Hand-over after the visit to a garden-tool chain

The customer wants a camera-guided robotic lawn mower for owners of small and middle-sized gardens who won't bury a boundary wire. It will sell in the middle of the market, so cost matters. Plan for 20,000 a year. Processes and suppliers are open.

What it must do
- Keep a lawn of up to 500 m² cut, going over it at least every second day.
- Run 100 minutes on a charge, from an 18 V battery.
- Climb a 30% slope.
- Cut at least 180 mm wide, with the cutter rated at 3,000 rpm. The owner sets the grass height without tools, at least from 35 to 50 mm.

Size and weight
- No more than 630 mm long, 450 mm wide and 270 mm high, to pass under garden furniture.
- No more than 11 kg, since one person carries it.

Surroundings
- It lives outdoors from 0 to 50 °C, and owners will hose it down: IP45.

Safety
- IEC 60335-2-107 applies.
- The blades must stand still within 2 s when someone stops the mower or lifts it. The stop must work even if the controller has failed.
- It must notice a collision on any side.

What it must fit
- The chain's existing dock. It charges through the middle of the mower's nose, 86 mm above the ground, and gives 21 V and 2 A.

Service
- The owner changes the blades, and a dealer changes the battery, with ordinary screwdrivers.

**Design reasoning**

**What the brief comes down to**

I budget 9.5 kg, which leaves slack below 11 kg.

- Slope: the weight is 93 N. On 30% it pulls back with 93 × 0.287 = 27 N, and I allow 9 N for rolling in grass. 36 N on a 100 mm wheel radius is 1.8 N·m for each of two driven wheels.
- Bump: a drive wheel may carry the whole weight for a moment, and a caster half of it, doubled by a jolt. I use 100 N for both.
- Collision: at 0.33 m/s the mower carries ½ × 9.5 × 0.335² = 0.53 J.
- Energy: 100 minutes from 18 V and 5 Ah (90 Wh) allows a mean draw of 54 W.

**1. Two driven wheels behind, two casters in front**

Different wheel speeds steer the mower, so it turns on the spot without a steering gear. A single caster would be cheaper, but its 90 mm wheel would stand on the centre line, where the dock enters 86 mm up. Two casters at x = ±97 leave the nose free.

Each 200 mm wheel has a 14 W brushless motor and a 169:1 planetary gearbox: 5,400 / 169 = 32 rpm, or 0.33 m/s. It gives 3 N·m rated and 4.5 N·m peak, against the 1.8 needed. The 12 mm shaft runs in two 6001 bearings with centres 22 mm apart. The tyre's middle lies 40 mm from the inner one, so 100 N loads the outer bearing with 100 × 40 / 22 = 182 N, which is small for its size.

With shorted windings alone, a mower stopped on a steep slope would creep, by estimate about 13 mm/s, and switched off only the gearboxes' drag would hold it. So each motor has a spring-applied brake of 0.02 N·m on its inner end. At the wheel that makes 0.02 × 169 = 3.4 N·m, against 27 N × 0.1 m / 2 = 1.35 needed. It closes when its current is cut, and takes 1.5 W to stay open.

**2. Free blades on a disc**

A rigid 200 × 18 × 2 mm steel bar weighs 56 g and holds about 9 J at 3,000 rpm, all of which can go into a stone or a shoe. Three 0.61 mm blades of about 2.6 g each swing on pivots 75 mm from the axis. Each holds under 1 J and folds back. Their tips reach 100 mm, for a 200 mm cut at 31 m/s. A 50 W motor drives the disc directly: 0.16 N·m × 314 rad/s = 50 W.

An ordinary motor would lose about 6.5 W in mowing and run an estimated 42 K warm. The controller slows the mower at 85 °C, so, with 2 K more from the brakes, it would mow more slowly from about 41 °C. I take a low-loss motor, which costs more and may lose 4.3 W: 42 × 4.3 / 6.5 = 28 K.

**3. Height by a stepped cam**

A screw with 3 mm lead would need ten turns for 30 mm. Instead, a knob turns a cam through 270°. Three ramps join four level lands, at 30, 40, 50 and 60 mm. On a land the weight cannot turn the knob, and a sprung ball marks the place.

The motor's cup slides on two 8 mm rods. The guiding sleeve is 64 mm long and the motor's axis is 59 mm from its rod, so the cup sinks by its own weight until friction reaches 64 / (2 × 59) = 0.54. A thin rubber bellows closes the gap round the cup.

**4. A dry chassis inside a loose shell**

If the outer skin were the sealed housing, the bumper would need a moving seal. So a tub and lid form the dry box, and the shell floats on it. Sponge cord of 3 mm lies in 1.9 mm grooves, squeezed 37%, at lid, hatch and cutter flange. The casters turn in closed towers of the tub and need no seal there.

The shell moves 8 mm backward on four bushes. Two springs push it forward with 19 to 32 N and take about 25 N × 8 mm = 0.2 J. Polyurethane buffers inside them take the remaining 0.3 J over the last 3 mm. Float in all directions would need two-way slots and more room round wheels and tub; I do without it and answer for that in the check.

**5. A stop that needs no software**

The stop button is a see-saw. Pressed anywhere on its pad, it tilts 10° and lifts two magnets 6 mm off two Hall sensors. Either sensor clears a latch that puts the motor drivers to sleep, shorts the windings and cuts the brakes' current. A broken wire reads as pressed.

When the nose is lifted, the caster stems drop 6 mm and take their magnets away from two more sensors. Once both have dropped, a gate on the main board clears the same latch. One alone must not, since it drops into any hollow, and the mower would stand there until someone presses start.

**6. The camera high, its electronics apart**

The camera sits 205 mm up in a hood, behind a funnel that leaves about 70° of view to each side. Its processor makes heat, so the hood breathes through slots backed by mesh. It is therefore not sealed: the boards must be varnished, and two drains let water out. These are about 3 mm wide and would let in a 1 mm wire, so steel mesh with 0.8 mm openings is glued under them. The camera's lead ends in a sealed M12 plug at the lid, so the shell comes off.

**How the pieces are made**

At 20,000 a year, moulds pay for nearly all the housing.

- Tub, wheels, caster wheels: PP-GF30, moulded; stiff, and hardly takes up water. The tub needs four side slides.
- Wheel housings, cutter flange, carrier, disc: PA6-GF30, moulded, for strength and heat. Bearing seats and guide bores are machined afterwards, because moulded draft would spoil the fit.
- Battery hatch: flame-retardant PA6-GF30, moulded.
- Shell, lid, skirts, trims, hood: ASA, moulded, for sunlight.
- Cam, bushes, magnet caps: acetal, moulded, to slide dry.
- Wheel hubs: die-cast aluminium with a broached slot, moulded into the wheels, so the nut clamps metal on metal.
- Wheel and knob shafts, disc hub: turned. Caster stems: bent rod. Blades: stamped 420 stainless, hardened and ground.
- Bought: motors, gearboxes, battery, bearings, seals, bellows, camera, keypad, magnets, drain mesh, screws.

**Cables**

- Inside the tub, leads from the front run along the walls, and all leads end in keyed sockets on the main board.
- The cutter's leads have slack for 30 mm of travel.
- Leads to the lid have loops for 150 mm of lift, so it can be unplugged.

**Order of assembly**

1. Vents and grommets into the tub, then the drive units from the sides.
2. Cutter and height unit, casters and charging socket from below.
3. Main board, seal, then the fitted lid with twelve screws; knob on top.
4. Battery and hatch from below.
5. Springs and buffers into the lid's troughs; the finished shell on top, held by bushes and screws from below; camera plug.
6. Wheels, then disc and blades.

For service, each blade comes off with one screw. The battery lies behind four hatch screws, and its plug is in the same bay.

**Check against the brief**

- No boundary wire: to be tested. The camera and its processor are in the model, but how surely their software finds the lawn's edge isn't shown yet.
- 500 m² every second day: to be tested. 0.2 m × 0.33 m/s is 240 m²/h. If half is lost to overlap and turning, one charge covers 200 m², and three cycles with recharging take about 14 hours.
- 100 minutes: to be tested. With a full pack it holds up to 54 W mean, of which the brakes take 3 W; with all motors at full rating it does not.
- 18 V: met, by five cells of 3.6 V in series.
- 30% slope: met for torque, 1.8 of 3 N·m. Grip on wet grass is to be tested. It takes a friction of 0.3 even if the driven wheels carry all the weight; how much more the casters' share demands has to be worked out.
- Cut: met, 200 mm wide against 180, 30 to 60 mm high against 35 to 50, 3,000 rpm, no tools.
- Size: met, about 566 × 398 × 242 mm against 630 × 450 × 270.
- Mass: 9.5 kg by estimate; to be weighed.
- IP45: to be tested. The drains' mesh, with 0.8 mm openings, keeps out a 1 mm wire. Against water the hood relies on mesh, varnish and drains, and the test must show that the drains still empty through their mesh.
- 0 to 50 °C: to be tested. At 50 °C the cutter motor may run at most 85 − 50 = 35 K warm before the controller slows the mower. I estimate 28 K from its own loss. The brakes' 3 W warm the closed box as well, whose skin of about 0.35 m² sheds some 5 W/m² for each kelvin: 3 / (0.35 × 5) = 2 K. That makes 30 K and leaves 5 K for the estimate's error and for the heat of drive motors, main board and sun. Some 0.35 × 5 × 5 = 9 W would use it up, so that heat must be worked out too. Common lithium-ion cells may be charged only up to about 45 °C: above that, charging must wait, or the pack needs other cells.
- Blades still within 2 s: to be tested; I estimate 1 s with the windings shorted. If only the tail is lifted, the casters stay loaded and the inertial sensor must notice. The tail needs its own lift sensor on the stop latch, which must also notice a single lifted flank; how it feels the lift has to be worked out.
- Stop without the controller: met for the stop button and a lifted nose, by the latch. Missed for a lifted tail or a single flank, which goes unnoticed if the controller has failed. Whether a hard bump drops both casters and stops the mower has to be tested.
- Collision on any side: met in front, where the mower's 0.53 J is more than the 0.2 J that the springs take over the full 8 mm; missed at tail and flanks. A hit there must show as stalled wheels or a jolt, and on wet grass the wheels may slip instead; how much goes unnoticed is to be tested. Tail and flanks need sealed contact strips, which add cost. How these run past the wheels, and how their leads reach the main board, has to be worked out.
- IEC 60335-2-107: missed beside the disc; the rest is to be tested. At the 30 mm setting the blades run 10 to 17 mm below the skirt's edge there, with about 98 mm between their tips and the mower's side. Toes or fingers could reach them, so that edge, now 40 to 47 mm up, must come down below 30 mm. How far has to be worked out and tested, since too low an edge grounds at the top of a slope: the wheels stand up to 338 mm apart, and a sharp crest from a 30% slope to level ground rises 169 × 0.147 = 25 mm between them. The gap in front of each drive wheel, about 40 mm wide at blade height, stays open and must be tested for toes and fingers too.
- Dock: met for place, and the main board's charging input is meant for its 21 V and 2 A. The blocking diode there takes some tenths of a volt, so the pack stops short of its full 5 × 4.2 = 21 V; what that costs in running time has to be worked out. The opening is centred at 86 mm, and the contacts cover 81 to 93 mm. Their touch on the dock's own contacts is to be tested.
- Service with screwdrivers: met for blades and battery.
- Cost: not costed; that must be done, for 20,000 a year, before release.

The lower skirt edge beside the disc, the lift sensor for tail and flanks and the contact strips aren't in the model below yet. All three must be in it before we release it.

design.py (build123d, millimetres) builds the pieces and their assembly, and ends with product, the parts list, where each made piece names the folder of its shop programs. Its other words: bodies: what moves as one, the first standing still; joins: how the copies of a body hold; joints: a tree, each at 0 in the pose drawn; lifted: off the floor for this move; stops: copies that meet at the end of a range; couples: gears, screws, belts and cables; followers: pushed along until they touch; rolls: how it runs on the floor; springs: their two ends; cables: drawn only; order: each copy with the way it comes from, and how far; show: about six seconds of the product at work; along: threaded on before the wire is fixed; slings: cloth or cord fast to two bodies; bends: pressed aside as the other moves; yearly: how many are made in a year; spec: the ratings, loads, sizes and flows of such a product; turn: leaves its place by turning; drives: what moves each axis; unit: two parts of one bought reducer or screw. Part 1 of 4:

FILE: design.py
"""Camera-guided robotic lawn mower. The origin lies on the ground under the rear axle; the nose points to -y."""

import functools
import math

from build123d import *


WALL = 3
INNER_R, OUTER_R, ROOT_R, SEAT_CHAMFER = WALL / 2, 1.5 * WALL, WALL / 4, 1  # mouldings: inside a corner between walls, round its back, at a rib's root, and on a plate that seats in such a corner
ADD, CUT, KEEP, APART = Mode.ADD, Mode.SUBTRACT, Mode.INTERSECT, Mode.PRIVATE

# Thread-forming screws: (diameter, length, head, pilot hole, clearance hole, boss)
CASE, COVER, BOARD, SMALL = (4.2, 16, 8, 3.3, 4.8, 9), (3.5, 13, 6.6, 2.8, 4, 7.5), (2.9, 9.5, 5.5, 2.3, 3.4, 6.2), (2.2, 6.5, 4.2, 1.7, 2.7, 4.8)

# Axes
AXLE_Z, WHEEL_D, TREAD_X, TREAD_W = 100, 200, 146, 40
CASTER_X, CASTER_Y, TRAIL, CASTER_D, CASTER_W, CASTER_DROP = 97, -318, 20, 90, 48, 6
DISC_Y, CUT_HEIGHT, HEIGHT_TRAVEL = -136, 60, 30
KNOB_Y, KNOB_TURN = -70, 270
BUMP = 8  # the shell's travel on impact

# Outline of the body in plan at the skirt's edge, right half, nose to tail
PLAN = [(0, -412), (44, -410.7), (82, -407), (116, -398.5), (142, -383.5), (164, -361.5), (180, -337), (186.5, -320), (189.5, -300), (193, -253), (197, -183), (199, -115), (198.5, -60), (196, 0), (192.5, 55), (187, 95), (177, 120), (158, 137), (130, 148), (100, 152), (50, 153.6), (0, 154)]
SKIRT_Z, SKIRT_LEAN, SHELL_Z, SHELL_LEAN = 47, 4.2, 95, 2.1
# Lines along that outline: (distance from the nose, value)
SKIRT_FOOT = [(0, 47), (385, 47), (400, 40), (500, 40), (560, 55), (900, 55)]
SKIRT_EDGE = [(0, 118), (59, 118), (75, 85.5), (243, 85.5), (269, 139), (440, 150), (560, 156), (900, 156)]
SKIRT_TOP = [(0, 127), (65, 127), (81, 93.5), (238, 93.5), (264, 147), (440, 158), (560, 164), (900, 164)]
SKIRT_LEDGE = [(0, 17.5), (140, 17.5), (185, 26), (265, 26), (295, 32), (400, 32), (430, 19), (900, 19)]
SHELL_INSET = [(0, 12), (240, 12.5), (330, 10.5), (435, 9), (545, 5), (640, 9), (720, 11), (900, 11)]
SHELL_GAP = [(0, 1.5), (255, 1.5), (285, 3.5), (900, 3.5)]
CHAMFER_W, LIP_AT, LIP_T, LIP_H = 8.5, 14, 2, 5
FRONT_SKIRT_TO, REAR_SKIRT_FROM, TRIM_FROM, TRIM_TO, REAR_TRIM_FROM, TRIM_T = 470, 615, 205, 447, 640, 2.2
TRIM_TABS, REAR_TRIM_TABS, TAB_L, TAB_T = (224, 425), (668, 790), 12, 2
TRIM_PINS, TRIM_PIN_D = (336, 441), 4.4
LEDGE_RIB, CATCH_FRAME = (274, 398, 13), (152, -137, -113, 3, 212)  # from, to, depth; x, front, rear, half width, foot
SKIRT_TOWERS, REAR_TOWERS = ((188, 26), (300, 30), (410, 30)), ((662, 28), (810, 28))  # (distance from the nose, inset)
SKIRT_RIBS, REAR_RIBS, ROOF_RIBS = (284, 316, 350, 381), (700, 745), ((-70, 63, 140), (-10, 63, 140), (50, 63, 140))
ARCH_R = 107

# Roof of the top shell: y, then its height at the crown, the console ridge, the valley, the shoulder and the side
ROOF_X, ROOF_BLEND = (66, 71, 80, 115, 153, 200), 5
ROOF = [(-420, 143, 139, 134.5, 128, 115), (-400, 155, 151.5, 147, 140.5, 127), (-380, 166, 163, 158.5, 152, 138), (-345, 182, 179.5, 175, 168.5, 154), (-300, 198, 196, 191.5, 186, 170), (-250, 211, 210, 205.5, 201, 184),
        (-200, 220, 219.5, 214.5, 212.5, 193), (-140, 226.5, 227.5, 220.5, 222.5, 201), (-80, 230, 232.5, 223.5, 228.7, 206), (-20, 231.5, 234, 224.3, 231, 208.3), (40, 229, 231.5, 222, 228, 205.5), (100, 218, 220, 211, 214, 193), (170, 194, 194, 185, 184, 165)]
CONSOLE = (56, -104, 76, 22)  # half width, front, rear, corner radius
CONSOLE_Z, CONSOLE_EDGE, CONSOLE_GAP, COLLAR_Z = 220, 3, 3, 208

# Camera hood: plan (x, y, radius), the sloping floor that it stands on, and its roof
HOOD = [(72, -374, 6), (84, -325, 40), (128, -205, 9), (68, -142, 20)]
HOOD_Z, HOOD_LEAN, HOOD_WALL, TRAY_SLOPE, TRAY_DRAFT = 161, 4, 2.5, 12, 17
HOOD_X = (0, 22, 40, 52, 62, 71, 82, 104, 132)
HOOD_ROOF = [(-380, 238, 238, 236.5, 230, 214, 202, 197, 194, 190), (-350, 241.5, 241.3, 240, 233.5, 218, 205, 199, 195, 192), (-310, 242, 241.8, 240.3, 235, 224, 214, 205, 199, 196), (-270, 241.5, 241, 239.5, 235, 227.5, 220.5, 213, 206, 202),
             (-230, 239, 238.5, 237, 234, 229, 224.5, 220, 213.5, 208), (-185, 234, 233.5, 232.5, 231, 228.5, 226, 223, 218.5, 212), (-135, 227.5, 227.5, 227.3, 227, 226.5, 226, 224.5, 220, 214)]
HOOD_SEAT = -4.4  # where its screws bear, below the floor
HOOD_STRIP = (3, 2, 1.3)  # the foam strip that seals its foot: width, thickness, and as squeezed
HOOD_DRAIN = (61, 9, 3.6, 4)  # x, length, width, draft: one in each front corner inside the strip lets out what a hose drives through the grille
DRAIN_MESH = (13, 7, 0.4, 4.8)  # length, width, thickness, and its middle's distance from the hood's front along the floor: one under each of these drains
HOOD_SCREWS = [(s * x, y) for s in (-1, 1) for x, y in ((84, -285), (48, -185))]
# Camera face, in its own plane about the camera's axis
CAMERA_Z = 205
FACE = [(62, -32.5, 8), (69.5, -15, 10), (48, 31, 12)]
GRILLE = [(57, -27.5, 9), (65.5, -14, 9), (49, 17.5, 9)]
FUNNEL = [(49, -25.5, 11), (41.5, 17, 12)]
FACE_T, FUNNEL_DEPTH, WINDOW, LENS, LENS_V = 2, 12, (30, 18, 6), (62, 9), 24
SLOTS, SLOT_V, SLOT_PITCH, SLOT_H = 7, -18.5, 5.1, 2.6
MESH, MESH_T = [(47.4, -22, 1), (60.5, -22, 2), (64.3, -14, 2), (50, 15.6, 2), (40.8, 15.6, 1)], 0.4  # behind the slots
VISION_W, VISION_HOLES, VISION_SIZE = -24, [(u, v) for u in (-35, 35) for v in (-15, 8)], (84, 38)
LIGHT_W, LIGHT_HOLES, LIGHT_SIZE = -7, [(-34.5, 22.5), (34.5, 22.5)], (75, 10)

# Nose panel (x, z, radius) and the charging opening
NOSE = [(121.5, 44, 0), (108.5, 81.7, 9), (73, 81.7, 9), (57, 114.7, 7)]
SOCKET, SOCKET_DEPTH = [(45.5, 72, 9), (43, 100, 9)], 15
NOSE_SCREWS = [(s * x, y, z - 0.2) for s in (-1, 1) for x, y, z in ((46, -387.5, NOSE[3][1]), (96, -384, NOSE[1][1]))]
NOSE_RIBS, RIB_Z = (-36, -12, 12, 36), 44.7

# The shell's mounts on the lid (x, y, z), its return springs and its magnet
DECK_Z = 162
MOUNTS = [(s * x, y, z) for s in (-1, 1) for x, y, z in ((143, -311, 152), (129, 100, 174))]
SPRING_X, SPRING_Y, SPRING_Z, BUMP_SPRING = 50, -270, DECK_Z + 6, (8, 0.8, 12, 42, 30)  # outer, wire, coils, free and fitted length
BUFFER, PADDLE_T = (6, 25, 2), 3.4  # diameter, length, head: a buffer in each spring takes the last 3 mm of a blow, 0.3 J together; the shell's paddles press on both
BUMP_MAGNET, BUMP_MAGNET_Z, MAGNET = (0, -290), DECK_Z + 1, (6, 3)
# The camera's lead leaves the hood through a grommet, and is plugged into a sealed M12 socket on the lid, which a hand reaches from below
CAMERA_LEAD, CAMERA_SOCKET = (24, -222, 196), (-88, -98, DECK_Z)
M12, SOCKET_SHANK, SOCKET_NOSE, PLUG_ARM = (12, 1, 11), 11, (2.5, 13), (21, 24)  # thread, pitch, over the flat; length in the lid; flange, top; height, length

# Tub: plan (x, y, radius) and levels
TUB = [(61, -363, 30), (121, -338, 26), (121, -183, 30), (110, -148, 30), (110, -70, 30), (121, -43, 20), (121, 55, 30), (95, 120.5, 30)]
TUB_Z, FLOOR_Z, RIM_Z, RIM_T, RIM_W, SEAL_AT, TUB_DRAFT, TUB_WALL = 58, 88, 140, 4, 9.5, 3.7, 1, 3.6
FLOOR_STEP = (-43, -4)
EARS = [(91, -371, -67, 19), (141, -287, 0, 19), (139, -242, 0, 17), (129, -85, 0, 18), (129, 73, 22, 13), (76, 134, 90, 12)]  # x, y, heading, distance from the wall
EAR_R, EAR_ANGLE, RINGED_EAR = 7, 28, 1
CORD, GROOVE = 3, (3, 1.9)  # sponge cord that stays in its groove, squeezed 37% with a force that the ears and the hatch bear without gaping
WELL_Z, WELL_FRONT, WELL_REAR = 116, (51, -274), (72, -216)  # the casters' recesses
POCKET, POCKET_Z = (42, -297), 104
FLOOR_RING = (-249, 82)
PORT_Y, PORT_Z, PORT_X, PORT_D, PORT_SCREW = -201, 112, 131, 30, 18.5
VENTS, VENT_D, VENT_HEAD = [(-95, 89), (95, 89)], 12, 19
FLOOR_FINS = [(115, 17, 51), (96, 43, 77)]
HANDLE = (60.5, 139, 147, 60, 74)  # half width, front, rear, underside, top
TUB_RIBS, CRADLE_X, CABLE_RIB = ((-214, 58), (-240, 46), (-266, 46)), 60, (86, -165, -50)
GROMMET, SHELL_GROMMET = (8, 12, 2.5), (11, 15, 5)  # hole, flange, and bore as stretched round the cable

# Battery bay and hatch
BATTERY, BAY, BAY_Z, BATTERY_LEAD = (96, 70, 40), (62, 27, 99, 4), 101, (54, 54)  # 5S2P pack of 18650 cells
BATTERY_Y, LEAD_SLOT, BATTERY_PLUG, PLUG_AT = 63, (11, 17), (8, 12, 14), (53.5, 9, 30)  # the pack unplugs in its bay
PACK_SOCKET = (1.5, 9)  # wall and height: it stands on the pack's end, since the cells fill the case
HATCH, HATCH_SEAL, HATCH_BUMP, HATCH_Z, HATCH_NOTCH = (84, 16, 117.5, 8), (70, 21, 105, 14), (67, 23.5, 102, 10), 51, 112
HATCH_SCREWS = [(x, y) for x in (-77, 77) for y in (23.5, 110)]
HATCH_FINS, FIN_PITCH, FIN_Y, BATTERY_PAD = 9, 19.25, (42, 83), (120, 66, 10, 6)  # the pad is soft open-cell foam, about 30 N on the pack

# Charging block and its contacts
BLOCK, BLOCK_Z, BLOCK_WALL, BLOCK_R = (31, -386, -315), 69, 2.5, 12
BLOCK_PANEL, BLOCK_BEAD_Y, MOUTH_LEAN = (27, -372, -337, 2), -357, 3.5
BLOCK_SCREWS = [(s * x, y) for s in (-1, 1) for x, y in ((35.5, -341), (30, -309))]
CHARGE_LEADS = [(-14, -340), (14, -340)]
CONTACT_X, CONTACT_Y, CONTACT_Z, CONTACT_T, CONTACT_W, CONTACT_R = 27.5, -322, 87, 0.46, 12, 1
CONTACT_RUNS, CONTACT_BENDS, CONTACT_TAB = (24, 23, 13.2), (13, -40), (2, 12, 7.5, 11, 7)  # tab: from, to, bend's start, height, hole
CONTACT_PRELOAD = 5  # degrees by which the bow is bent further, so that its tip presses on the block's wall

# Drive unit, along its axle from the middle of the mower
COLLAR_X, COLLAR_D, SPIGOT_D, DRIVE_SCREW_R, DRIVE_SCREW_ANGLES = 140, 56, 48, 30.5, (0, 60, 120, 180, 270)
HOUSING_T, HUB_D, GEAR_FACE, GEAR_SCREW_R = 3.5, 33, 124, 20
WHEEL_BEARING, BEARINGS_AT, WHEEL_SEAL = (12, 28, 8, 17.1), (122, 144), (15, 28, 7)  # 6001
SHAFT_END, SHAFT_FLATS, FLAT_TO, WHEEL_SEAT, NUT_SEAT, SHAFT_TIP, WHEEL_CLIP = 109.5, 9, 119.5, 160.5, 174.5, 186.5, (10, 20, 1.2)
GEAR_D, GEAR_FROM, GEAR_FLANGE, MOTOR_FROM, GEAR_RATIO, MOTOR_NOSE = 32, 78, (47, 4.5), 26, 169, (26, 1, 4)
BRAKE_FROM = 8  # a spring-applied brake is built onto each drive motor's inner end
# A die-cast hub is moulded into each wheel. The nut, at 6 N m, clamps it on the shaft's shoulder, metal on metal
WHEEL_HUB, HUB_SLOT, HUB_COVER, NUT_GAP = (18, 30, 4), (SHAFT_FLATS + 0.05, 12, 2), (40, 2.5), 0.6  # boss, hexagon, its thickness; broached slot; the plastic round it; the washer's gap to the flats
HUB_GATE = (4, 1.2, 0.15)  # the casting's gate: width, depth, and the stub that trimming leaves
RIM_D, TYRE_D, LUGS, LUG, WHEEL_RIBS, WHEEL_WALL = 178, 188, 20, (4, 8), 15, 3.6
CAP_D, CAP_X, CAP_WALL, CAP_SCREW_R = 162, 189.5, 2.3, 50

# Casters
STEM_D, STEM_R, STEM_ARM, STEM_Z, STEM_TOP, AXLE_END = 7.938, 12, 36, 100, 145, -21
CASTER_BEARING, CASTER_SEAT, SIPES = (8, 22, 7, 12.5), 10, 24  # 608
WASHER, COLLAR = (8.4, 16, 1.6), (8, 14, 1.2)  # ISO 7089 M8; DIN 988 support washer
# Each stem swivels and drops in a closed tower of the tub, on a bush at the mouth and on its magnet cap at the top, 35 mm apart
TOWER_D, TOWER_Z, TOWER_ROOF, GUSSET_Z, MAGNET_CAP = 20, 149, 2.5, 138, (12.4, 14.5, 0.8)  # cap: diameter, height, skin over the magnet
BUSH, BUSH_PLATE, BUSH_SCREW = (14, 10, 2.5), (21, 11, 10), (27.5, 7.5)  # spigot, its length, plate; the plate's half length, half width, offset
SPRING_PIN, RETAINER = (2, 12), (15, 1.2)  # ISO 8752; push-on clip

# Cutter
FLANGE, FLANGE_Z = [(68, -203, 24), (68, -39, 18)], 90
FLANGE_SCREWS = [(s * x, y) for s in (-1, 1) for x, y in ((55.5, -53), (52, -186))]
CUTTER_OPENING, FLANGE_SEAL_AT, BELLOWS_WELL = [(48, -184, 46), (48, -80, 10), (22, -51, 10)], 5.5, (43, 122, 36)
RODS, ROD, ROD_Z, ROD_BOSS_Z = [(-34, -88), (34, -88)], (8, 120), 94, 111
SLEEVES = [(142, 206), (142, 170)]  # the long one guides, and is longer than the weight's offset so that it cannot cock; the slotted one stops the turning
BELLOWS_BEAD, TIE = 4, (2.5, 1.1)  # the lower bead is tied to the carrier
UPPER_BEAD = (7.6, 2)  # width and edge radius: it is squeezed 14% between the flange's cuff and the wall of its well, which clamps and seals it
BELLOWS_WALL, FOLD_R, FLANKS, FLANK_PITCH = 0.8, (30.7, 41.2), 9, 1.7  # its folds, as they lie at the top setting
GUIDE_BORE, ROD_SEAT = 8.2, (7.938, 94.5)  # drilled and reamed after moulding
CARRIER_Z, YOKE_Z, CUTTER_MOTOR, MOTOR_SCREW_R, CUTTER_SHAFT, CUTTER_SEAL = 94, 157, (52, 55), 19, 8, (8, 16, 5)
MOTOR_PILOT = (14, 2.5)  # centres the shaft in its seal
YOKE = [(27, -146), (44.5, -80, 7), (26, -80, 3), (18, -91, 3), (3.5, -91, 1), (3.5, -81.5, 3)]
CAM_R, CAM_Z, CAM_HUB, FINGER_R, FINGER_Z, CAM_OVERRUN = 15, 101, (12, 125), 2.5, 152.5, 16
SETTINGS, CAM_LAND, CAM_FLOAT = 4, 10, 0.8  # the ramp is level for CAM_LAND degrees either side of each setting, so that the weight never turns the knob
KNOB_SHAFT, KNOB_FLAT, KNOB_BOSS_Z, KNOB_CLIP, KNOB_LEAD_IN = (7.938, 105, 230), 7, 208, (6, 12, 0.7), (0.8, 1.5)  # the lead-ins on the shaft and in the lid catch it 2.4 mm off its axis
KNOB_D, KNOB_Z, POINTER, POINTER_ANGLE, PEG_R, PEG_D = 52, 220.6, (3, 32), 135, 30, 5
DETENT_R, BALL, DIMPLE, DETENT_Z, DETENT_SPRING = 22, 5, 2.8, 205.6, (4.6, 0.6, 7, 13, 11)  # the ball meets the dimple's rim at 34 degrees, and lets go at 0.2 N m
DISC_D, DISC_Z, DISH_Z, DISH_R, PIVOT_R, BLADE_ANGLE, HUB_SCREW_R = 170, 62, 70, (28, 52), 75, 75, 13.5
DISC_HUB, SET_SCREW_Z = (36, 7.5, 18, 15, 14, 2.5), 84  # flange, body and spigot: diameter and height
BLADE, BLADE_HOLE, BLADE_BEVEL, BLADE_CORNER, SHOULDER = (36, 18, 0.61), (6.3, 11), 20, 0.5, (6, 1.2)
INSERT = (5.6, 8)  # hole and length of an M4 heat-set insert

# Lid and console
LID_WING = -195
DECK_RIBS, DECK_RIB = ((-232, 174), (-200, 174), (-150, 186), (-120, 186), (-76, 198), (-40, 198), (-4, 198), (32, 198)), (102, 6, 2)  # (y, top); reach, height at the end, thickness
LID_NOSE, NOSE_R, CUTTER_TOWER, TOWER_TOP = ((-366, 150), (-335, DECK_Z)), 20, (46, -178, -90, 22), 190
KEYPAD, KEYS, KEY, KEYPAD_SLOT = (35, -34, 0, 6), 5, (10, 13), (8.5, -11, -4, 1)  # a key's diameter and pitch; the slot passes the keypad's plug
ELECTRODES, ELECTRODE, SLIDE_BUSH = [(44, -62), (44, -53)], (3, 14, 6, 1.5, 0.8, 0.3), (7, 3.25, 13, 2)
# The stop button is a see-saw. Wherever its pad is pressed, with 5 to 20 N, two arms lift their magnets 6 mm off two sensors, and either one stops the mower.
STOP, STOP_ARM, STOP_Z, STOP_WALL, STOP_TILT = (49, 28, 64, 9), 10, 237, 2.5, 10  # the pad's half width, front, rear and corner radius
STOP_PIVOT_Y, TRUNNION, STOP_SCREW_X, STOP_SPRING_Y, STOP_SPRING = 10, (5, 4.5), 27, 44, (10, 0.8, 5, 20, 14.5)
STOP_PIVOT_Z = CONSOLE_Z + (STOP[2] - STOP_PIVOT_Y) * math.sin(math.radians(STOP_TILT))
STOP_MAGNETS, STOP_SCREWS = [(s * (STOP[0] - STOP_ARM / 2), -26) for s in (-1, 1)], [(s * STOP_SCREW_X, STOP_PIVOT_Y) for s in (-1, 1)]
STOP_MAGNET_Z, SADDLE_Z, CLAMP = CONSOLE_Z + 0.3, STOP_PIVOT_Z + TRUNNION[0] / 2 + 0.12, (10, 2.5)

# Boards
PCB = 1.6
MAIN_SIZE, MAIN_Y, MAIN_Z, MAIN_HOLES = (150, 92), 66, 120, [(x, y) for x in (-56, 56) for y in (-29, 26)]
# A Hall switch turns on at 21 to 36 mT and off at 15 to 30 mT. Each magnet shows it its south pole, with 40 mT or more at rest and under 15 mT when it is moved away.
HALL_SIZE, HALL_HOLES, HALL_CHIP, HALL_BOSS = (30, 16), [(-11, 0), (11, 0)], -4.5, {-1: 4, 1: 1.6}
HALLS = [(-CASTER_X, CASTER_Y, DECK_Z, -1, 0), (CASTER_X, CASTER_Y, DECK_Z, -1, 0), (BUMP_MAGNET[0], BUMP_MAGNET[1] - 0.8, DECK_Z, 1, 0),
         *((x, y, CONSOLE_Z, 1, math.copysign(90, x)) for x, y in STOP_MAGNETS)]  # x, y, lid's top, facing, turn
VISION_V, CHIP, CHIP_AT, SINK, CAMERA = -3, (14, 1.2), (0, 1), (24, 14, 5), (16, 11.4)
# Where the sockets stand on the main board
SOCKETS = {"left phases": (-40, -40), "left halls": (-58, -41), "cutter phases": (-6, -40), "cutter halls": (12, -41), "right phases": (36, -40), "right halls": (54, -41), "battery": (68, 2), "charge": (68, 20),
           "camera": (-56, 41), "keypad": (-37, 41), "rain": (-22, 41), "left lift": (-12, 41), "right lift": (-2, 41), "bumper": (8, 41), "left stop": (18, 41), "right stop": (28, 41)}
VISION_SOCKETS, LIGHT_SOCKET, HALL_SOCKET = {"main": (-24, 13), "light": (22, 14)}, (-26, 0), (0, 3)


def tan(degrees):
    return math.tan(math.radians(degrees))


def polar(radius, degrees):
    return radius * math.cos(math.radians(degrees)), radius * math.sin(math.radians(degrees))


def both(half):
    """A symmetric outline from the corners of its right half."""
    return [*half, *((-x, *rest) for x, *rest in reversed(half))]


def oblong(half_w, y0, y1, r, x=0):
    return [(x + half_w, y0, r), (x + half_w, y1, r), (x - half_w, y1, r), (x - half_w, y0, r)]


def contour(corners, z=0, grow=0, on=Plane.XY):
    """The closed wire through corners (x, y, radius) at height z of a plane, moved outward by grow."""
    points = [Vector(c[0], c[1], z) for c in corners]
    hand = math.copysign(1, sum(a.X * b.Y - b.X * a.Y for a, b in zip(points, points[1:] + points[:1])))
    turns = []
    for k, p in enumerate(points):
        a, b = (p - points[k - 1]).normalized(), (points[(k + 1) % len(points)] - p).normalized()
        bend, out = math.atan2(a.cross(b).Z, a.dot(b)), Vector((a + b).Y, -(a + b).X).normalized() * hand
        p, convex = p + out * (grow / math.cos(bend / 2)), math.copysign(1, bend * hand)
        r = max(corners[k][2] + grow * convex, 0.3) if len(corners[k]) > 2 and corners[k][2] else 0
        leg = r * abs(math.tan(bend / 2))
        turns.append((p - a * leg, p - out * (convex * r * (1 / math.cos(bend / 2) - 1)), p + b * leg))
    edges = []
    for (start, middle, end), after in zip(turns, turns[1:] + turns[:1]):
        edges += [Edge.make_three_point_arc(start, middle, end)] if (end - start).length > 1e-6 else []
        edges += [Edge.make_line(end, after[0])] if (after[0] - end).length > 1e-6 else []
    return Wire(edges).moved(on.location)


def pad(corners, z0, z1, grow=0, draft=0, mode=ADD, on=Plane.XY):
    """Extrudes an outline from z0 to z1; it narrows toward z1 by the draft."""
    if draft:
        return loft([Face(contour(corners, z0, grow, on)), Face(contour(corners, z1, grow - abs(z1 - z0) * tan(draft), on))], ruled=True, mode=mode)
    return extrude(Face(contour(corners, z0, grow, on)), z1 - z0, dir=on.z_dir, mode=mode)


def turn(profile, places=(Location(),), mode=ADD):
    """Revolves a profile (r, z, radius) about z, at each place."""
    body = revolve(Face(contour(profile, on=Plane.XZ)), Axis.Z, mode=APART)
    add([body.moved(p if isinstance(p, Location) else Pos(*p)) for p in places], mode=mode)


def pins(places, z0, z1, d, draft=0.0, mode=ADD):
    """Round bosses or holes of diameter d at z0, which narrow toward z1 by the draft."""
    turn([(0, z0), (d / 2, z0), (d / 2 - abs(z1 - z0) * tan(draft), z1), (0, z1)], places, mode)


def pilots(places, z0, z1, screw):
    """Cored holes for thread-forming screws, with a lead-in at z0."""
    way, r = math.copysign(1, z1 - z0), screw[3] / 2
    turn([(0, z0 - way), (r + 0.5, z0 - way), (r + 0.5, z0), (r, z0 + 0.6 * way), (r - abs(z1 - z0) * tan(0.55), z1), (0, z1)], places, CUT)


def rib(points, on, root, thick, draft=0.6, mode=ADD):
    """An upright rib through points (u, z), along the x of a level plane; it thins with the distance from z = root."""
    taper = math.copysign(tan(draft), sum(z - root for _, z in points))
    near, far = ([on.from_local_coords((u, face * (thick / 2 - (z - root) * taper), z)) for u, z in points] for face in (-1, 1))
    walls = [near, far, *([near[k - 1], near[k], far[k], far[k - 1]] for k in range(len(points)))]
    body = Solid(Shell([Face(Wire.make_polygon(wall)) for wall in walls])).fix()
    return body if mode == APART else add(body, mode=mode)


def sharp_edges(part, where, inside=True, least=30):
    """The inside corners, or the outside ones, whose middle lies where it is asked and whose faces turn by least degrees or more."""
    first, found = {}, []
    for face in part.faces():
        for edge in (edge for edge in face.edges() if edge.length > 0.1 and where(edge @ 0.5)):
            normal = face.normal_at(edge @ 0.5)
            before = first.setdefault(edge, normal)
            if before.get_angle(normal) >= least and (before.cross(normal).dot(edge % 0.5) > 0) == inside:
                found.append(edge)
    return found


def blend(piece, radius, where=lambda middle: True, inside=True, least=30):
    """Rounds those corners of the piece in hand."""
    fillet(sharp_edges(piece.part, where, inside, least), radius)


def at_level(*heights):
    return lambda middle: any(abs(middle.Z - z) < 0.01 for z in heights)


def across(y):
    return Plane((0, y, 0), (1, 0, 0), (0, 0, 1))


def lengthwise(x):
    return Plane((x, 0, 0), (0, 1, 0), (0, 0, 1))


def ramp(line, s, blend=5):
    """The value of a line of straight runs at s, its corners rounded."""
    slopes = [(b[1] - a[1]) / (b[0] - a[0]) for a, b in zip(line, line[1:])]
    value = line[0][1] + slopes[0] * s
    for (at, _), before, after in zip(line[1:], slopes, slopes[1:]):
        u = s - at
        value += (after - before) * (max(u, 0) if abs(u) > blend else (u + blend) ** 2 / (4 * blend))
    return value


def smooth(rows, y):
    """A row between the given ones, on cubic curves through them."""
    k = max(i for i, r in enumerate(rows[:-1]) if r[0] <= max(y, rows[0][0]))
    (a, b), t = rows[k:k + 2], (y - rows[k][0]) / (rows[k + 1][0] - rows[k][0])
    rate = lambda i, n: (rows[min(i + 1, len(rows) - 1)][n] - rows[max(i - 1, 0)][n]) / (rows[min(i + 1, len(rows) - 1)][0] - rows[max(i - 1, 0)][0]) * (b[0] - a[0])
    return [(1 + 2 * t) * (1 - t) ** 2 * a[n] + t * (1 - t) ** 2 * rate(k, n) + t * t * (3 - 2 * t) * b[n] + t * t * (t - 1) * rate(k + 1, n) for n in range(1, len(a))]


@functools.cache
def plan():
    return Edge.make_spline([(x, y, 0) for x, y in PLAN], tangents=[(1, 0, 0), (-1, 0, 0)])


HALF_WAY = plan().length


def from_nose(s):
    return min(abs(s), 2 * HALF_WAY - abs(s))


@functools.cache
def station(s):
    """The plane square to the body's outline at s from the nose (negative: on the left): x points inward, y up."""
    side, t = (1 if 0 <= s <= HALF_WAY else -1), from_nose(s) / HALF_WAY
    p, way = plan() @ t, plan() % t
    inward = Vector(-way.Y * side, way.X, 0)
    return Plane((p.X * side, p.Y, 0), inward, inward.cross(Vector(0, 0, 1)))


def spot(s, inset):
    p = station(s).from_local_coords((inset, 0))
    return p.X, p.Y


def stations(s0, s1):
    """Steps along the outline, short where the skirt's edge climbs."""
    fine = [*range(0, 48, 12), *range(48, 93, 3), 98, *range(106, 226, 12), *range(226, 280, 3), 285, 293, *range(304, 376, 18), *range(376, 412, 4), *range(418, int(HALF_WAY) - 8, 14)]
    marks = sorted({v for s in fine for v in (s, -s, 2 * HALF_WAY - s)} | {HALF_WAY})
    return [s0, *(s for s in marks if s0 + 2 < s < s1 - 2), s1]


def band(section, s0, s1):
    """Sweeps section(s), a list of (inset, z), along the body's outline."""
    marks = stations(s0, s1)
    rings = [[station(s).from_local_coords(p) for p in section(from_nose(s))] for s in marks]
    rails = [Edge.make_spline(list(points), parameters=marks) for points in zip(*rings)]
    faces = [Face.make_surface_from_curves(a, b) for a, b in zip(rails, rails[1:] + rails[:1])]
    return Solid(Shell([*faces, *(Face(Wire.make_polygon(rings[k])) for k in (0, -1))])).fix()


def skirt_at(z):
    """How far the skirt's face lies inside the outline at height z."""
    return (z - SKIRT_Z) * tan(SKIRT_LEAN)


def skirt_lines(s):
    """The skirt's edge (inset, z), the top of its chamfer, and how much thicker a wall measures upright where they climb."""
    steep = lambda line: math.hypot(1, 0.8 * (ramp(line, s + 1) - ramp(line, s - 1)) / 2)
    return skirt_at(ramp(SKIRT_EDGE, s)), ramp(SKIRT_EDGE, s), ramp(SKIRT_TOP, s), steep(SKIRT_EDGE), steep(SKIRT_TOP)


def skirt_section(s):
    (d, edge, top, low, high), foot, ledge = skirt_lines(s), ramp(SKIRT_FOOT, s), ramp(SKIRT_LEDGE, s)
    lip, under = d + LIP_AT, top - WALL * high
    return [(skirt_at(foot), foot), (d, edge), (d + CHAMFER_W, top), (lip, top), (lip + 0.2, top + LIP_H), (lip + LIP_T - 0.2, top + LIP_H), (lip + LIP_T, top), (d + ledge, top), (d + ledge + 0.15, under),
            (d + CHAMFER_W + 1.2, under), (skirt_at(edge - 1.3 * low) + WALL, edge - 1.3 * low), (skirt_at(foot) + WALL, foot)]


def trim_section(s):
    d, edge, top, low, high = skirt_lines(s)
    reach = min(CHAMFER_W, shell_at(s, top) - d - 0.8 + max(s - 285, 0) / 10)
    inner = edge + (top - edge) * reach / CHAMFER_W
    return [(d, edge + 0.1 * low), (d + 0.02, edge + TRIM_T * low), (d + reach - 0.1, inner + TRIM_T * high), (d + reach, inner + 0.1 * high)]


def shell_at(s, z):
    """How far the top shell's wall lies inside the outline at height z."""
    return ramp(SHELL_INSET, s, 40) + (z - SHELL_Z) * tan(SHELL_LEAN)


def roof_row(y):
    crown, ridge, valley, shoulder, side = smooth(ROOF, y)
    step = min(max((y + 220) / 120, 0), 1)
    foot = ridge + 0.9 * (1 - step) - 2.4 * step
    return crown, foot, ridge + 0.4 * (1 - step), ridge - 0.6 * (1 - step), valley, shoulder, side


def roof_at(x, y):
    """The top shell's height, near enough to place a boss."""
    return ramp(list(zip((0, *ROOF_X), roof_row(y))), abs(x), 1)


def tray_at(y):
    return HOOD_Z + (y - HOOD[0][1]) * tan(TRAY_SLOPE)


def upright(ring, y):
    return [Vector(x, y, z) for x, z in ring]


def cord(corners, grow=0):
    """A loop of sealing cord along an outline."""
    path = contour(corners, grow=grow)
    with BuildPart() as loop:
        with BuildSketch(Plane(path @ 0, z_dir=path % 0)):
            Circle(CORD / 2)
        sweep(path=path)
    return loop.part


def groove(corners, z, way, grow=0):
    """The cord's groove in the face at z."""
    with BuildPart() as channel:
        pad(corners, z - way, z + way * GROOVE[1], grow + GROOVE[0] / 2)
        pad(corners, z - way, z + way * GROOVE[1], grow - GROOVE[0] / 2, mode=CUT)
    add(channel.part, mode=CUT)


def gate_land(y, way, z):
    """A small upright flat on the middle line, facing way along y, where the mould's gate is cut off"""
    pad(oblong(7.5, y + 0.1 * way, y - 1.5 * way, 0), z, z + 2.4)


def turned(profile):
    """A plain round piece."""
    with BuildPart() as piece:
        turn(profile)
    return piece.part


def ring(bore, outside, z0, z1):
    return [(bore / 2, z0), (outside / 2, z0), (outside / 2, z1), (bore / 2, z1)]


def flatted(d, across, z0, z1, sides, mode, draft=0.0, at=(0, 0)):
    """A round of diameter d at z0 with a flat on +x, or on both sides; across is measured over the flats. It widens toward z1 by the draft."""
    flat = across / 2 if sides == 2 else across - d / 2
    with BuildPart() as body:
        pins([(0, 0)], z0, z1, d, -draft)
        pad([(flat, -d), (flat, d), (-flat if sides == 2 else -d, d), (-flat if sides == 2 else -d, -d)], z0, z1, 0, -draft, KEEP)
    add(body.part.moved(Pos(*at)), mode=mode)


def about_z(count, first=0):
    return [Rot(0, 0, first + 360 * k / count) for k in range(count)]


def patterned(feature, places, mode=ADD):
    add([feature.moved(p) for p in places], mode=mode)


TRAY = Plane((0, HOOD[0][1], HOOD_Z), (1, 0, 0), (0, -tan(TRAY_SLOPE), 1))
FACE_PLANE = Plane((0, HOOD[0][1] + (CAMERA_Z - HOOD_Z) * tan(HOOD_LEAN), CAMERA_Z), (1, 0, 0), (0, -1, tan(HOOD_LEAN)))
ARCH = [(-BUMP / 2 - ARCH_R - 2, 20), (-BUMP / 2 + ARCH_R + 2, 20), (-BUMP / 2 + ARCH_R - 2.7, AXLE_Z + ARCH_R, ARCH_R - 1), (-BUMP / 2 - ARCH_R + 2.7, AXLE_Z + ARCH_R, ARCH_R - 1)]


def towers(places):
    """The skirts' screw towers, left and right: x, y, foot, top."""
    return [(side * x, y, ramp(SKIRT_TOP, s) - WALL, round(roof_at(x, y)) - 26) for s, inset in places for x, y in [spot(s, inset)] for side in (-1, 1)]


# ---- Shell ----

def wheel_arches(inner):
    for side in (-1, 1):
        pad(ARCH, side * inner, side * 205, on=Plane.YZ)


def magnet_seat(places, depth):
    """A seat for a bonded magnet, open downward, and cored beyond it."""
    r = MAGNET[0] / 2 + 0.05
    turn([(0, -1), (r, -1), (r, MAGNET[1]), (r - 0.8, MAGNET[1]), (r - 0.9, depth), (0, depth)], places, CUT)


@functools.cache
def shell_body(wall):
    """The top shell's outer form, or with wall the room under it."""
    count, sections = 27, []
    for k in range(count):
        y = ROOF[0][0] + (ROOF[-1][0] - ROOF[0][0]) * k / (count - 1)
        crown, *heights = (z - 1.1 * wall for z in roof_row(y))
        right, left = (upright([(side * x, z) for x, z in zip(ROOF_X, heights)] + [(side * ROOF_X[-1], 60)], y) for side in (1, -1))
        edges = [Edge.make_spline([left[0], Vector(0, y, crown), right[0]]), Edge.make_line(right[-1], left[-1])]
        for p in (right, left):
            edges += [Edge.make_line(p[0], p[1]), Edge.make_line(p[1], p[2]), Edge.make_spline(p[2:5]), Edge.make_line(p[4], p[5]), Edge.make_line(p[5], p[6])]
        sections.append(Face(Wire(edges)))
    around = [HALF_WAY * (1 + k / 40) for k in range(80)]
    around = [s if s < 2 * HALF_WAY - 1 else s - 2 * HALF_WAY for s in around[:40]] + [s - 2 * HALF_WAY for s in around[40:]]
    rims = [Face(Wire([Edge.make_spline([station(s).from_local_coords((shell_at(from_nose(s), z) + wall, z)) for s in around], periodic=True, parameters=list(range(81)))])) for z in (80 - wall, 245)]
    tray = [(x, (y - HOOD[0][1]) / math.cos(math.radians(TRAY_SLOPE)), r) for x, y, r in both(HOOD)]
    with BuildPart() as body:
        loft(rims, ruled=True)
        with BuildPart(mode=KEEP) as roof:
            loft(sections)
            if wall:  # under the crease of each shoulder
                fillet([edge for edge in roof.edges() if abs(abs((edge @ 0.5).X) - ROOF_X[4]) < 0.1], ROOF_BLEND)
        with BuildPart(mode=CUT) as recess:
            pad(tray, -wall, 45, 0.5 + 0.8 * wall, -TRAY_DRAFT, on=TRAY)
            if not wall:
                blend(recess, INNER_R, lambda p: TRAY.to_local_coords(p).Z < 1, inside=False)
        pad(oblong(CONSOLE[0], CONSOLE[1] - BUMP, *CONSOLE[2:]), COLLAR_Z, 245, CONSOLE_GAP + 0.8 * wall, -2, CUT)
        side = min(body.faces(), key=lambda face: face.bounding_box().min.Z - face.bounding_box().size.Z)
        fillet([edge for edge in side.edges() if edge.bounding_box().min.Z > SHELL_Z], ROOF_BLEND / 2 if wall else ROOF_BLEND)
        if wall:  # where the roof meets the console's collar and the hood's tray; behind the tray, between the two ridges
            behind_tray = lambda p: abs(p.X) < ROOF_X[2] + 1 and HOOD[2][1] < p.Y < HOOD[3][1] + 10
            blend(body, INNER_R, lambda p: p.Z > HOOD_Z and abs(p.X) < ROOF_X[4] - 1 and not behind_tray(p), inside=False, least=50)
            between = pad(oblong(ROOF_X[0] - 1, HOOD[3][1] - 10, HOOD[3][1] + 15, 0), COLLAR_Z, 245, mode=APART)
            crown = body.part & between
            add(between, mode=CUT)
            add(crown.fillet(INNER_R, sharp_edges(crown, lambda p: abs(p.X) < ROOF_X[0] - 2 and 0 < p.Y - HOOD[3][1] < 10 and p.Z > CONSOLE_Z, inside=False, least=50)))
    return body.part


def shell_root(p):
    """Whether p lies where a boss, a paddle or a catch frame springs from the top shell's underside."""
    x, y0, y1, half, _ = CATCH_FRAME
    boss = any(COVER[5] / 2 < math.hypot(p.X - bx, p.Y - by) < 7 for bx, by, *_ in MOUNTS + towers(SKIRT_TOWERS + REAR_TOWERS))
    frame = abs(max(abs(abs(p.X) - x) - half, y0 - p.Y, p.Y - y1)) < 0.5
    under_tray = abs(TRAY.to_local_coords(p).Z + WALL) < 0.01 and abs(p.X) < SPRING_X + PADDLE_T and abs(p.Y - SPRING_Y) < 30
    return under_tray or (boss or frame) and p.Z > roof_at(p.X, p.Y) - 2 * WALL


@functools.cache
def shell_room():
    """All that the core takes out of the top shell: the room less its bosses, the lower edge and the wheel arches."""
    edge = lambda s: ramp(SKIRT_TOP, s) + ramp(SHELL_GAP, s) * skirt_lines(s)[4]
    with BuildPart() as room:
        add(shell_body(WALL))
        with BuildPart(mode=CUT):
            for x, y, _, top in towers(SKIRT_TOWERS + REAR_TOWERS):
                pins([(x, y)], top, top + 40, COVER[5], -0.7)
                pilots([(x, y)], top, top + 20, COVER)
            for x, y, z in MOUNTS:
                pins([(x, y)], z, z + 50, 10.5, -0.7)
                pilots([(x, y)], z, roof_at(x, y) - 6, CASE)
            pins([(x, y, tray_at(y)) for x, y in HOOD_SCREWS], HOOD_SEAT, 3, 10, -3)
            for side in (-1, 1):
                for y, x0, x1 in ROOF_RIBS:
                    z = roof_at(ROOF_X[3], y)
                    rib([(side * x0, z - 11), (side * x1, z - 11), (side * x1, z + 12), (side * x0, z + 12)], across(y), z + 12, 2)
            pins([BUMP_MAGNET], BUMP_MAGNET_Z, DECK_Z + 25, 9.5, -1)
            magnet_seat([(*BUMP_MAGNET, BUMP_MAGNET_Z)], 12)
            for x in (-SPRING_X, SPRING_X):
                rib([(SPRING_Y + y, DECK_Z + z) for y, z in ((0.2, 25), (-0.1, 2), (-1.1, 1), (-8, 1), (-16, 22))], lengthwise(x), DECK_Z + 25, PADDLE_T)
                pad(oblong(1, SPRING_Y - 1, SPRING_Y + 20, 0, x), SPRING_Z + BUMP_SPRING[0] / 2 + 1.2, DECK_Z + 30, 0, -0.7)
            for side in (-1, 1):
                x, y0, y1, half, foot = CATCH_FRAME
                pad(oblong(half, y0, y1, 0, side * x), foot, foot + 13, 0, -0.7)
                pad(oblong(half, y0, y1, 0, side * x), foot, foot + 13, -1.6, 0.7, CUT)
        blend(room, ROOT_R, shell_root, inside=False, least=50)
        pins([CAMERA_LEAD], -8, -WALL, SHELL_GROMMET[1] + 2, 3)
        for s0, s1 in ((-480, 480), (605, 2 * HALF_WAY - 605)):
            add(band(lambda s: [(2, 70), (2, edge(s)), (19, edge(s)), (19, 70)], s0, s1))
        with BuildPart():
            wheel_arches(152)
    return room.part


@functools.cache
def shell_outside():
    """The top shell's outer form with the pads and holes that the cavity shapes."""
    seats = [(x, y, tray_at(y)) for x, y in HOOD_SCREWS]
    with BuildPart() as outside:
        add(shell_body(0))
        pins(seats, -2, 1.5, 9, 3)
        pins([CAMERA_LEAD], 0, -5.5, SHELL_GROMMET[1] + 8, -3)
        with BuildPart(mode=CUT):
            pins(seats, 2, HOOD_SEAT - 0.5, COVER[4] + 0.2, 0.7)
            pins([CAMERA_LEAD], 1, -WALL - 0.5, SHELL_GROMMET[0])
            for x in (-50, 50):  # drains in front of the hood's seal
                pad(oblong(7, HOOD[0][1] - 3, HOOD[0][1] - 0.4, 1, x), HOOD_Z + 7, HOOD_Z - 5, 0, 1)
            (x, length, width, draft), behind_seal = HOOD_DRAIN, HOOD[0][1] + HOOD_STRIP[0] + 0.5
            for side in (-1, 1):
                pad(oblong(length / 2, behind_seal, behind_seal + width, 1, side * x), HOOD_Z + 2, HOOD_Z - 3, 0, draft)
    return outside.part


def make_top_shell():
    with BuildPart() as shell:
        add(shell_outside())
        add(shell_room(), mode=CUT)
    return shell.part


def trim_tab(s, half_length, tight, mode):
    """A trim's tapered tab, or its slot, along the skirt's chamfer at s."""
    inset, edge = skirt_lines(from_nose(s))[:2]
    plane = Plane((*spot(s, inset + 5.2), 0), station(s).x_dir, (0, 0, 1))
    return pad(oblong(TAB_T / 2 + tight, -half_length, half_length, 0), edge + 10, edge - 3, 0.05, 0.6, mode, plane)


def trim_pin(s, d, mode):
    """A trim's locating pin, or its hole, in the skirt's chamfer at s."""
    inset, edge = skirt_lines(from_nose(s))[:2]
    pins([spot(s, inset + 4.6)], edge + 10, edge - 3, d, 0.6, mode)


def ledge_rib(s):
    """The rib that hangs from the inner edge of the skirt's ledge."""
    d, _, top, *_ = skirt_lines(s)
    inner, foot = d + ramp(SKIRT_LEDGE, s) - 0.3, top - LEDGE_RIB[2]
    return [(inner - 2.3, top - 1), (inner, top - 1), (inner - 0.2, foot), (inner - 2.1, foot)]


def skirt_wall(s0, s1):
    """A length of skirt, rounded under its chamfer and at the root of its lip."""
    ledge = ramp(SKIRT_TOP, from_nose((s0 + s1) / 2)) - WALL / 2
    with BuildPart(mode=APART) as wall:
        add(band(skirt_section, s0, s1))
        blend(wall, INNER_R, lambda p: p.Z < ledge)
        blend(wall, ROOT_R)
    return wall.part


def blend_ribs(skirt):
    """Rounds the ribs' roots, which run up the skirt's wall and on under its ledge."""
    fillet([edge for edge in sharp_edges(skirt.part, lambda p: p.Z < SHELL_Z + 20, least=65) if abs((edge @ 1 - edge @ 0).Z) > 60], ROOT_R)


def skirt_fittings(places, ribs):
    for x, y, foot, top in towers(places):
        pins([(x, y)], top, foot + 0.4, 12, -0.7)
    for s in ribs:
        (d, edge, top, *_), low = skirt_lines(from_nose(s)), SKIRT_Z + 18
        points = [(skirt_at(low) + 2, low), (skirt_at(low) + 6, low), (d + ramp(SKIRT_LEDGE, from_nose(s)) - 1, top - 12), (d + ramp(SKIRT_LEDGE, from_nose(s)) - 0.8, top - 2), (d + CHAMFER_W + 1, top - 2), (d + 2, edge - 1.5)]
        rib(points, Plane(station(s).origin, station(s).x_dir, (0, 0, 1)), top, 2.8, 0.6)


def skirt_openings(places, tabs):
    wheel_arches(140)
    for x, y, foot, top in towers(places):
        turn([(0, foot - 4), (4 + (top - foot) * tan(0.7), foot - 4), (4, top - 2.5), (COVER[4] / 2, top - 2.5), (COVER[4] / 2, top + 1), (0, top + 1)], [(x, y)])
    for s in tabs:
        trim_tab(s, TAB_L / 2 + 0.3, 0, ADD)


def both_sides(right):
    """A solid that is symmetric about x = 0, from its right half."""
    skin = Shell(right.faces() - right.faces().filter_by(Plane.YZ).group_by(Axis.X)[0])
    return Solid(Shell([*skin.faces(), *skin.mirror(Plane.YZ).faces()]))


def make_front_skirt():
    with BuildPart() as skirt:
        add(skirt_wall(-FRONT_SKIRT_TO, FRONT_SKIRT_TO))
        split(bisect_by=Plane.YZ)
        with BuildPart():
            skirt_fittings(SKIRT_TOWERS, [side * s for s in SKIRT_RIBS for side in (-1, 1)])
            turn([(0, 0), (3.5, 0), (3.8, 10), (3.6, 15), (0, 15)], NOSE_SCREWS)
            add([band(ledge_rib, *sorted(side * s for s in LEDGE_RIB[:2])) for side in (-1, 1)])
            split(bisect_by=Plane.YZ)
        blend_ribs(skirt)
        with BuildPart(mode=CUT):
            pad(both(NOSE), 392, 420, 0.4, on=Plane.XZ)
            skirt_openings(SKIRT_TOWERS, [side * s for s in TRIM_TABS for side in (-1, 1)])
            pins(NOSE_SCREWS, -1, 13, COVER[3], 0.6)
            for s in (side * s for s in TRIM_PINS for side in (-1, 1)):
                trim_pin(s, TRIM_PIN_D + 0.2, ADD)
        gate_land(PLAN[0][1] + skirt_at(NOSE[-1][1]), -1, NOSE[-1][1] + 0.45)
        split(bisect_by=Plane.YZ)
    return both_sides(skirt.part)


def rear_tabs():
    return [*REAR_TRIM_TABS, *(2 * HALF_WAY - s for s in REAR_TRIM_TABS)]


def make_rear_skirt():
    with BuildPart() as skirt:
        add(skirt_wall(REAR_SKIRT_FROM, 2 * HALF_WAY - REAR_SKIRT_FROM))
        with BuildPart():
            skirt_fittings(REAR_TOWERS, [*REAR_RIBS, *(2 * HALF_WAY - s for s in REAR_RIBS)])
        blend_ribs(skirt)
        with BuildPart(mode=CUT):
            skirt_openings(REAR_TOWERS, rear_tabs())
        gate_land(PLAN[-1][1] - skirt_at(SKIRT_FOOT[-1][1]), 1, SKIRT_FOOT[-1][1] + 0.05)
    return skirt.part


def trim(s0, s1, tabs, pegs=()):
    under = lambda s: [(d, z - 20 if k in (0, 3) else z - 1) for k, (d, z) in enumerate(trim_section(s))]
    with BuildPart() as strip:
        add(band(trim_section, s0, s1))
        for s in tabs:
            add(trim_tab(s, TAB_L / 2, 0.02, APART) & band(under, s - 9, s + 9))
        for s in pegs:
            with BuildPart():
                trim_pin(s, TRIM_PIN_D, ADD)
                add(band(under, s - 5, s + 5), mode=KEEP)
                pins([spot(s, skirt_lines(s)[0] + 4.6)], skirt_lines(s)[1] - 3, skirt_lines(s)[1] + 3, TRIM_PIN_D / 2, 1, CUT)
    return strip.part


@functools.cache
def make_right_trim():
    return trim(TRIM_FROM, TRIM_TO, TRIM_TABS, TRIM_PINS)


def make_left_trim():
    with BuildPart() as strip:
        add(mirror(make_right_trim(), Plane.YZ, mode=APART))
    return strip.part


def make_rear_trim():
    return trim(REAR_TRIM_FROM, 2 * HALF_WAY - REAR_TRIM_FROM, rear_tabs())

def make_nose_panel():
    mouth = -PLAN[0][1] - skirt_at(SOCKET[0][1])
    with BuildPart() as panel:
        add(band(lambda s: [(0, SKIRT_Z), (skirt_at(125), 125), (skirt_at(125) + WALL, 125), (WALL, SKIRT_Z)], -130, 130))
        pad(both(NOSE), 380, 420, mode=KEEP, on=Plane.XZ)
        collar = pad(both(SOCKET), mouth, mouth - SOCKET_DEPTH, 2.2, 3, APART, Plane.XZ)
        add(collar & band(lambda s: [(skirt_at(60) + 1.5, 60), (skirt_at(110) + 1.5, 110), (30, 110), (30, 60)], -60, 60))
        pad(both(SOCKET), mouth + 2, mouth - SOCKET_DEPTH - 1, 0.2, 3, CUT, Plane.XZ)
        for x, y, z in NOSE_SCREWS:
            tab = pad([(x - 7, y - 25), (x + 7, y - 25), (x + 5.5, y + 4.5, 2), (x - 5.5, y + 4.5, 2)], z - WALL - 1, z + 1, mode=APART)
            tab &= pad(oblong(10, z - WALL, z, 0, x), 30 - y, -10 - y, 30 * tan(0.6), 0.6, APART, Plane.XZ)
            add(tab & band(lambda s: [(skirt_at(z) + 1.2, z - 5), (skirt_at(z) + 1.5, z + 2), (32, z + 2), (32, z - 5)], x - 16, x + 16))
            pad(oblong(COVER[4] / 2, y - COVER[4] / 2, y + 10, COVER[4] / 2 - 0.1, x), z - 4, z + 1, mode=CUT)
        for x in NOSE_RIBS:
            y = spot(x, 0.8)[1]
            side_view = [(y, RIB_Z), (y + 9, RIB_Z + 0.5), (y + 9, SKIRT_Z + 2), (y + 3, 68), (y + 2, 68), (y + 0.3, SKIRT_Z + 1)]
            add(pad(side_view, x - 2, x + 2, mode=APART, on=Plane.YZ) & pad(oblong(0.8, 40, 70, 0, x), 1 - y, -10 - y, 0, 0.7, APART, Plane.XZ))
    return panel.part


# ---- Camera head ----

@functools.cache
def hood_body(wall):
    """The hood's outer form, or with wall the room under it."""
    count, sections = 13, []
    for k in range(count):
        y = HOOD_ROOF[0][0] + (HOOD_ROOF[-1][0] - HOOD_ROOF[0][0]) * k / (count - 1)
        row = list(zip(HOOD_X, smooth(HOOD_ROOF, y)))
        line = [*((-x, z) for x, z in row[:0:-1]), *row]
        ways = [Vector(b[0] - a[0], 0, b[1] - a[1]).normalized() for a, b in zip([line[0], *line], [*line[1:], line[-1]])]
        points = [p + Vector(w.Z, 0, -w.X) * wall for p, w in zip(upright(line, y), ways)]
        feet = upright([(points[-1].X, 140), (points[0].X, 140)], y)
        sections.append(Face(Wire([Edge.make_spline(points, parameters=[x for x, _ in line]), *Wire.make_polygon([points[-1], *feet, points[0]], close=False).edges()])))
    with BuildPart() as body:
        pad(both(HOOD), HOOD_Z - 10, 250, 10 * tan(HOOD_LEAN) - wall, HOOD_LEAN)
        loft(sections, mode=KEEP)
        if wall:
            blend(body, wall / 2, lambda p: p.Z > HOOD_Z, inside=False)
    return body.part


@functools.cache
def hood_room():
    with BuildPart() as room:
        add(hood_body(HOOD_WALL))
        with BuildPart(mode=CUT):
            seats = [(x, y, tray_at(y)) for x, y in HOOD_SCREWS]
            pins(seats, 1.5, 60, COVER[5], -0.7)
            for x, y, z in seats:
                pilots([(x, y)], z + 1.5, ramp(list(zip(HOOD_X, smooth(HOOD_ROOF, y))), abs(x)) - HOOD_WALL - 0.5, COVER)
    return room.part


def make_camera_hood():
    with BuildPart() as hood:
        add(hood_body(0))
        add(hood_room(), mode=CUT)
        gate_land(HOOD[0][1], -1, HOOD_Z + 1)
        split(bisect_by=TRAY.offset(HOOD_STRIP[2]), keep=Keep.TOP)
        pad(both(FACE), 1, -HOOD_WALL - 0.5, -2.4, 5, CUT, FACE_PLANE)
    return hood.part


def make_hood_seal():
    width, t, squeezed = HOOD_STRIP
    with BuildPart(mode=APART) as wall:
        for way, mode in ((1, ADD), (-1, CUT)):
            pad(both(HOOD), HOOD_Z - 10, 250, 10 * tan(HOOD_LEAN) + (way * width - HOOD_WALL) / 2, HOOD_LEAN, mode)
    with BuildPart() as strip:
        extrude(section(wall.part, TRAY.offset(squeezed), mode=APART).moved(Pos(TRAY.z_dir * -squeezed)), t, dir=TRAY.z_dir)
    return strip.part


def make_drain_mesh():
    # Woven wire with 0.8 mm openings, which keeps a 1 mm wire out of the hood
    length, width, t, _ = DRAIN_MESH
    with BuildPart() as mesh:
        pad(oblong(length / 2, -width / 2, width / 2, 1), 0, t)
    return mesh.part


def slot_ends(v):
    """A grille slot runs from the funnel to the rim of the grille."""
    between = lambda a, b: a[0] + (b[0] - a[0]) * (v - a[1]) / (b[1] - a[1])
    return between(*FUNNEL) + 1, min(between(*GRILLE[:2]), between(*GRILLE[1:])) - 3.4


def make_camera_face():
    with BuildPart() as face:
        pad(both(FACE), 0, FACE_T / 2, 0, 2)
        pad(both(FACE), FACE_T / 2, FACE_T, -FACE_T / 2 * tan(2), 40)
        pad(both(FACE), 0, -FACE_T, -2.8, 2)
        pad(both(GRILLE), FACE_T, 0, 0, 40, CUT)
        pad(both(FUNNEL), 0, FACE_T, 0.2, 0, CUT)
        pad(both(FUNNEL), 0, -FACE_T, -2, 0, CUT)
        for v in (SLOT_V + k * SLOT_PITCH for k in range(SLOTS)):
            u0, u1 = slot_ends(v)
            for side in (-1, 1):
                pad(oblong((u1 - u0) / 2, v - SLOT_H / 2, v + SLOT_H / 2, 0.8, side * (u0 + u1) / 2), 1, -FACE_T - 1, mode=CUT)
        lens = oblong(LENS[0] / 2, LENS_V - LENS[1] / 2, LENS_V + LENS[1] / 2, LENS[1] / 2 - 0.1)
        pad(lens, FACE_T, 0, 0.1, mode=CUT)
        pad(lens, 0, -FACE_T, -1.5, mode=CUT)
        pins(LIGHT_HOLES, -FACE_T, LIGHT_W, SMALL[5], 1)
        pilots(LIGHT_HOLES, LIGHT_W, LIGHT_W + 6.5, SMALL)
    return face.part


def make_grille_mesh():
    # Water-repellent polyester mesh that keeps rain off the boards in the hood
    with BuildPart() as mesh:
        pad(MESH, 0, MESH_T)
    return mesh.part


def pane(grow, w):
    return Face(contour(oblong(WINDOW[0] / 2, -WINDOW[1] / 2, WINDOW[1] / 2, WINDOW[2]), w, grow))


def make_camera_bezel():
    floor = FACE_T - FUNNEL_DEPTH
    with BuildPart() as bezel:
        pad(both(FUNNEL), 0, FACE_T, 0, 4)
        loft([Face(contour(both(FUNNEL), 0, -2.3)), pane(2.5, floor - 1)], ruled=True)
        pins(VISION_HOLES, VISION_W, 0, BOARD[5], -0.7)
        loft([Face(contour(both(FUNNEL), FACE_T, -2.3)), pane(0, floor + 1)], ruled=True, mode=CUT)
        extrude(pane(0, floor + 1), 3, dir=(0, 0, -1), mode=CUT)
        pilots(VISION_HOLES, VISION_W, -6, BOARD)
    return bezel.part


def make_camera_window():
    with BuildPart() as window:
        pad(oblong(WINDOW[0] / 2, -WINDOW[1] / 2, WINDOW[1] / 2, WINDOW[2]), 0, -1.2, 2.3, 2)
        pad(oblong(WINDOW[0] / 2, -WINDOW[1] / 2, WINDOW[1] / 2, WINDOW[2]), 0, 1, -0.15, 2)
    return window.part


def make_light_lens():
    with BuildPart() as lens:
        pad(oblong(LENS[0] / 2, -LENS[1] / 2, LENS[1] / 2, LENS[1] / 2 - 0.1), 0, FACE_T + 0.3, 0, 2)
    return lens.part


# ---- Chassis ----

def axle(side):
    """The plane of a drive unit: z runs outward along the axle, y up."""
    return Plane((0, 0, AXLE_Z), (0, side, 0), (side, 0, 0))


def port(side):
    return Plane((0, PORT_Y, PORT_Z), (0, side, 0), (side, 0, 0))


def on_plane(plane, points):
    return [plane.location * Pos(*p) for p in points]


def ear_planes():
    """Each screw ear's plane (x points away from the wall) and its distance from the wall."""
    return [(Plane((side * x, y, 0), (side * polar(1, heading)[0], polar(1, heading)[1], 0), (0, 0, 1)), reach) for side in (-1, 1) for x, y, heading, reach in EARS]


def ear_outline(reach):
    apex = EAR_R / math.sin(math.radians(EAR_ANGLE))
    half = (apex + reach - 3) * tan(EAR_ANGLE)
    return [(3 - reach, -half), (apex, 0, EAR_R), (3 - reach, half)]


def fin(x, y0, y1, root, tip):
    """A fin under a floor, which rises from its front end."""
    rib([(y0, root + 1), ((y0 + y1) / 2, tip), (y1 - 1, tip), (y1, root + 1)], lengthwise(x), root + 1, 2.2, 3)


DRIVE_SCREWS = [polar(DRIVE_SCREW_R, a) for a in DRIVE_SCREW_ANGLES]
PORT_SCREWS = [(-PORT_SCREW, 0), (PORT_SCREW, 0)]
CASTERS = [(-CASTER_X, CASTER_Y), (CASTER_X, CASTER_Y)]
CASTER_SCREWS = [(side * (CASTER_X - BUSH_SCREW[0]), CASTER_Y + way * BUSH_SCREW[1]) for side in (-1, 1) for way in (-1, 1)]
MAIN_SCREWS = [(x, y + MAIN_Y) for x, y in MAIN_HOLES]
HANDLE_WEB = [(119, HANDLE[3]), (HANDLE[2], HANDLE[3]), (HANDLE[2], HANDLE[4]), (HANDLE[1] - 1, HANDLE[4]), (TUB[-1][1] + RIM_W - 0.5, RIM_Z - RIM_T + 1), (119, RIM_Z - RIM_T + 1)]
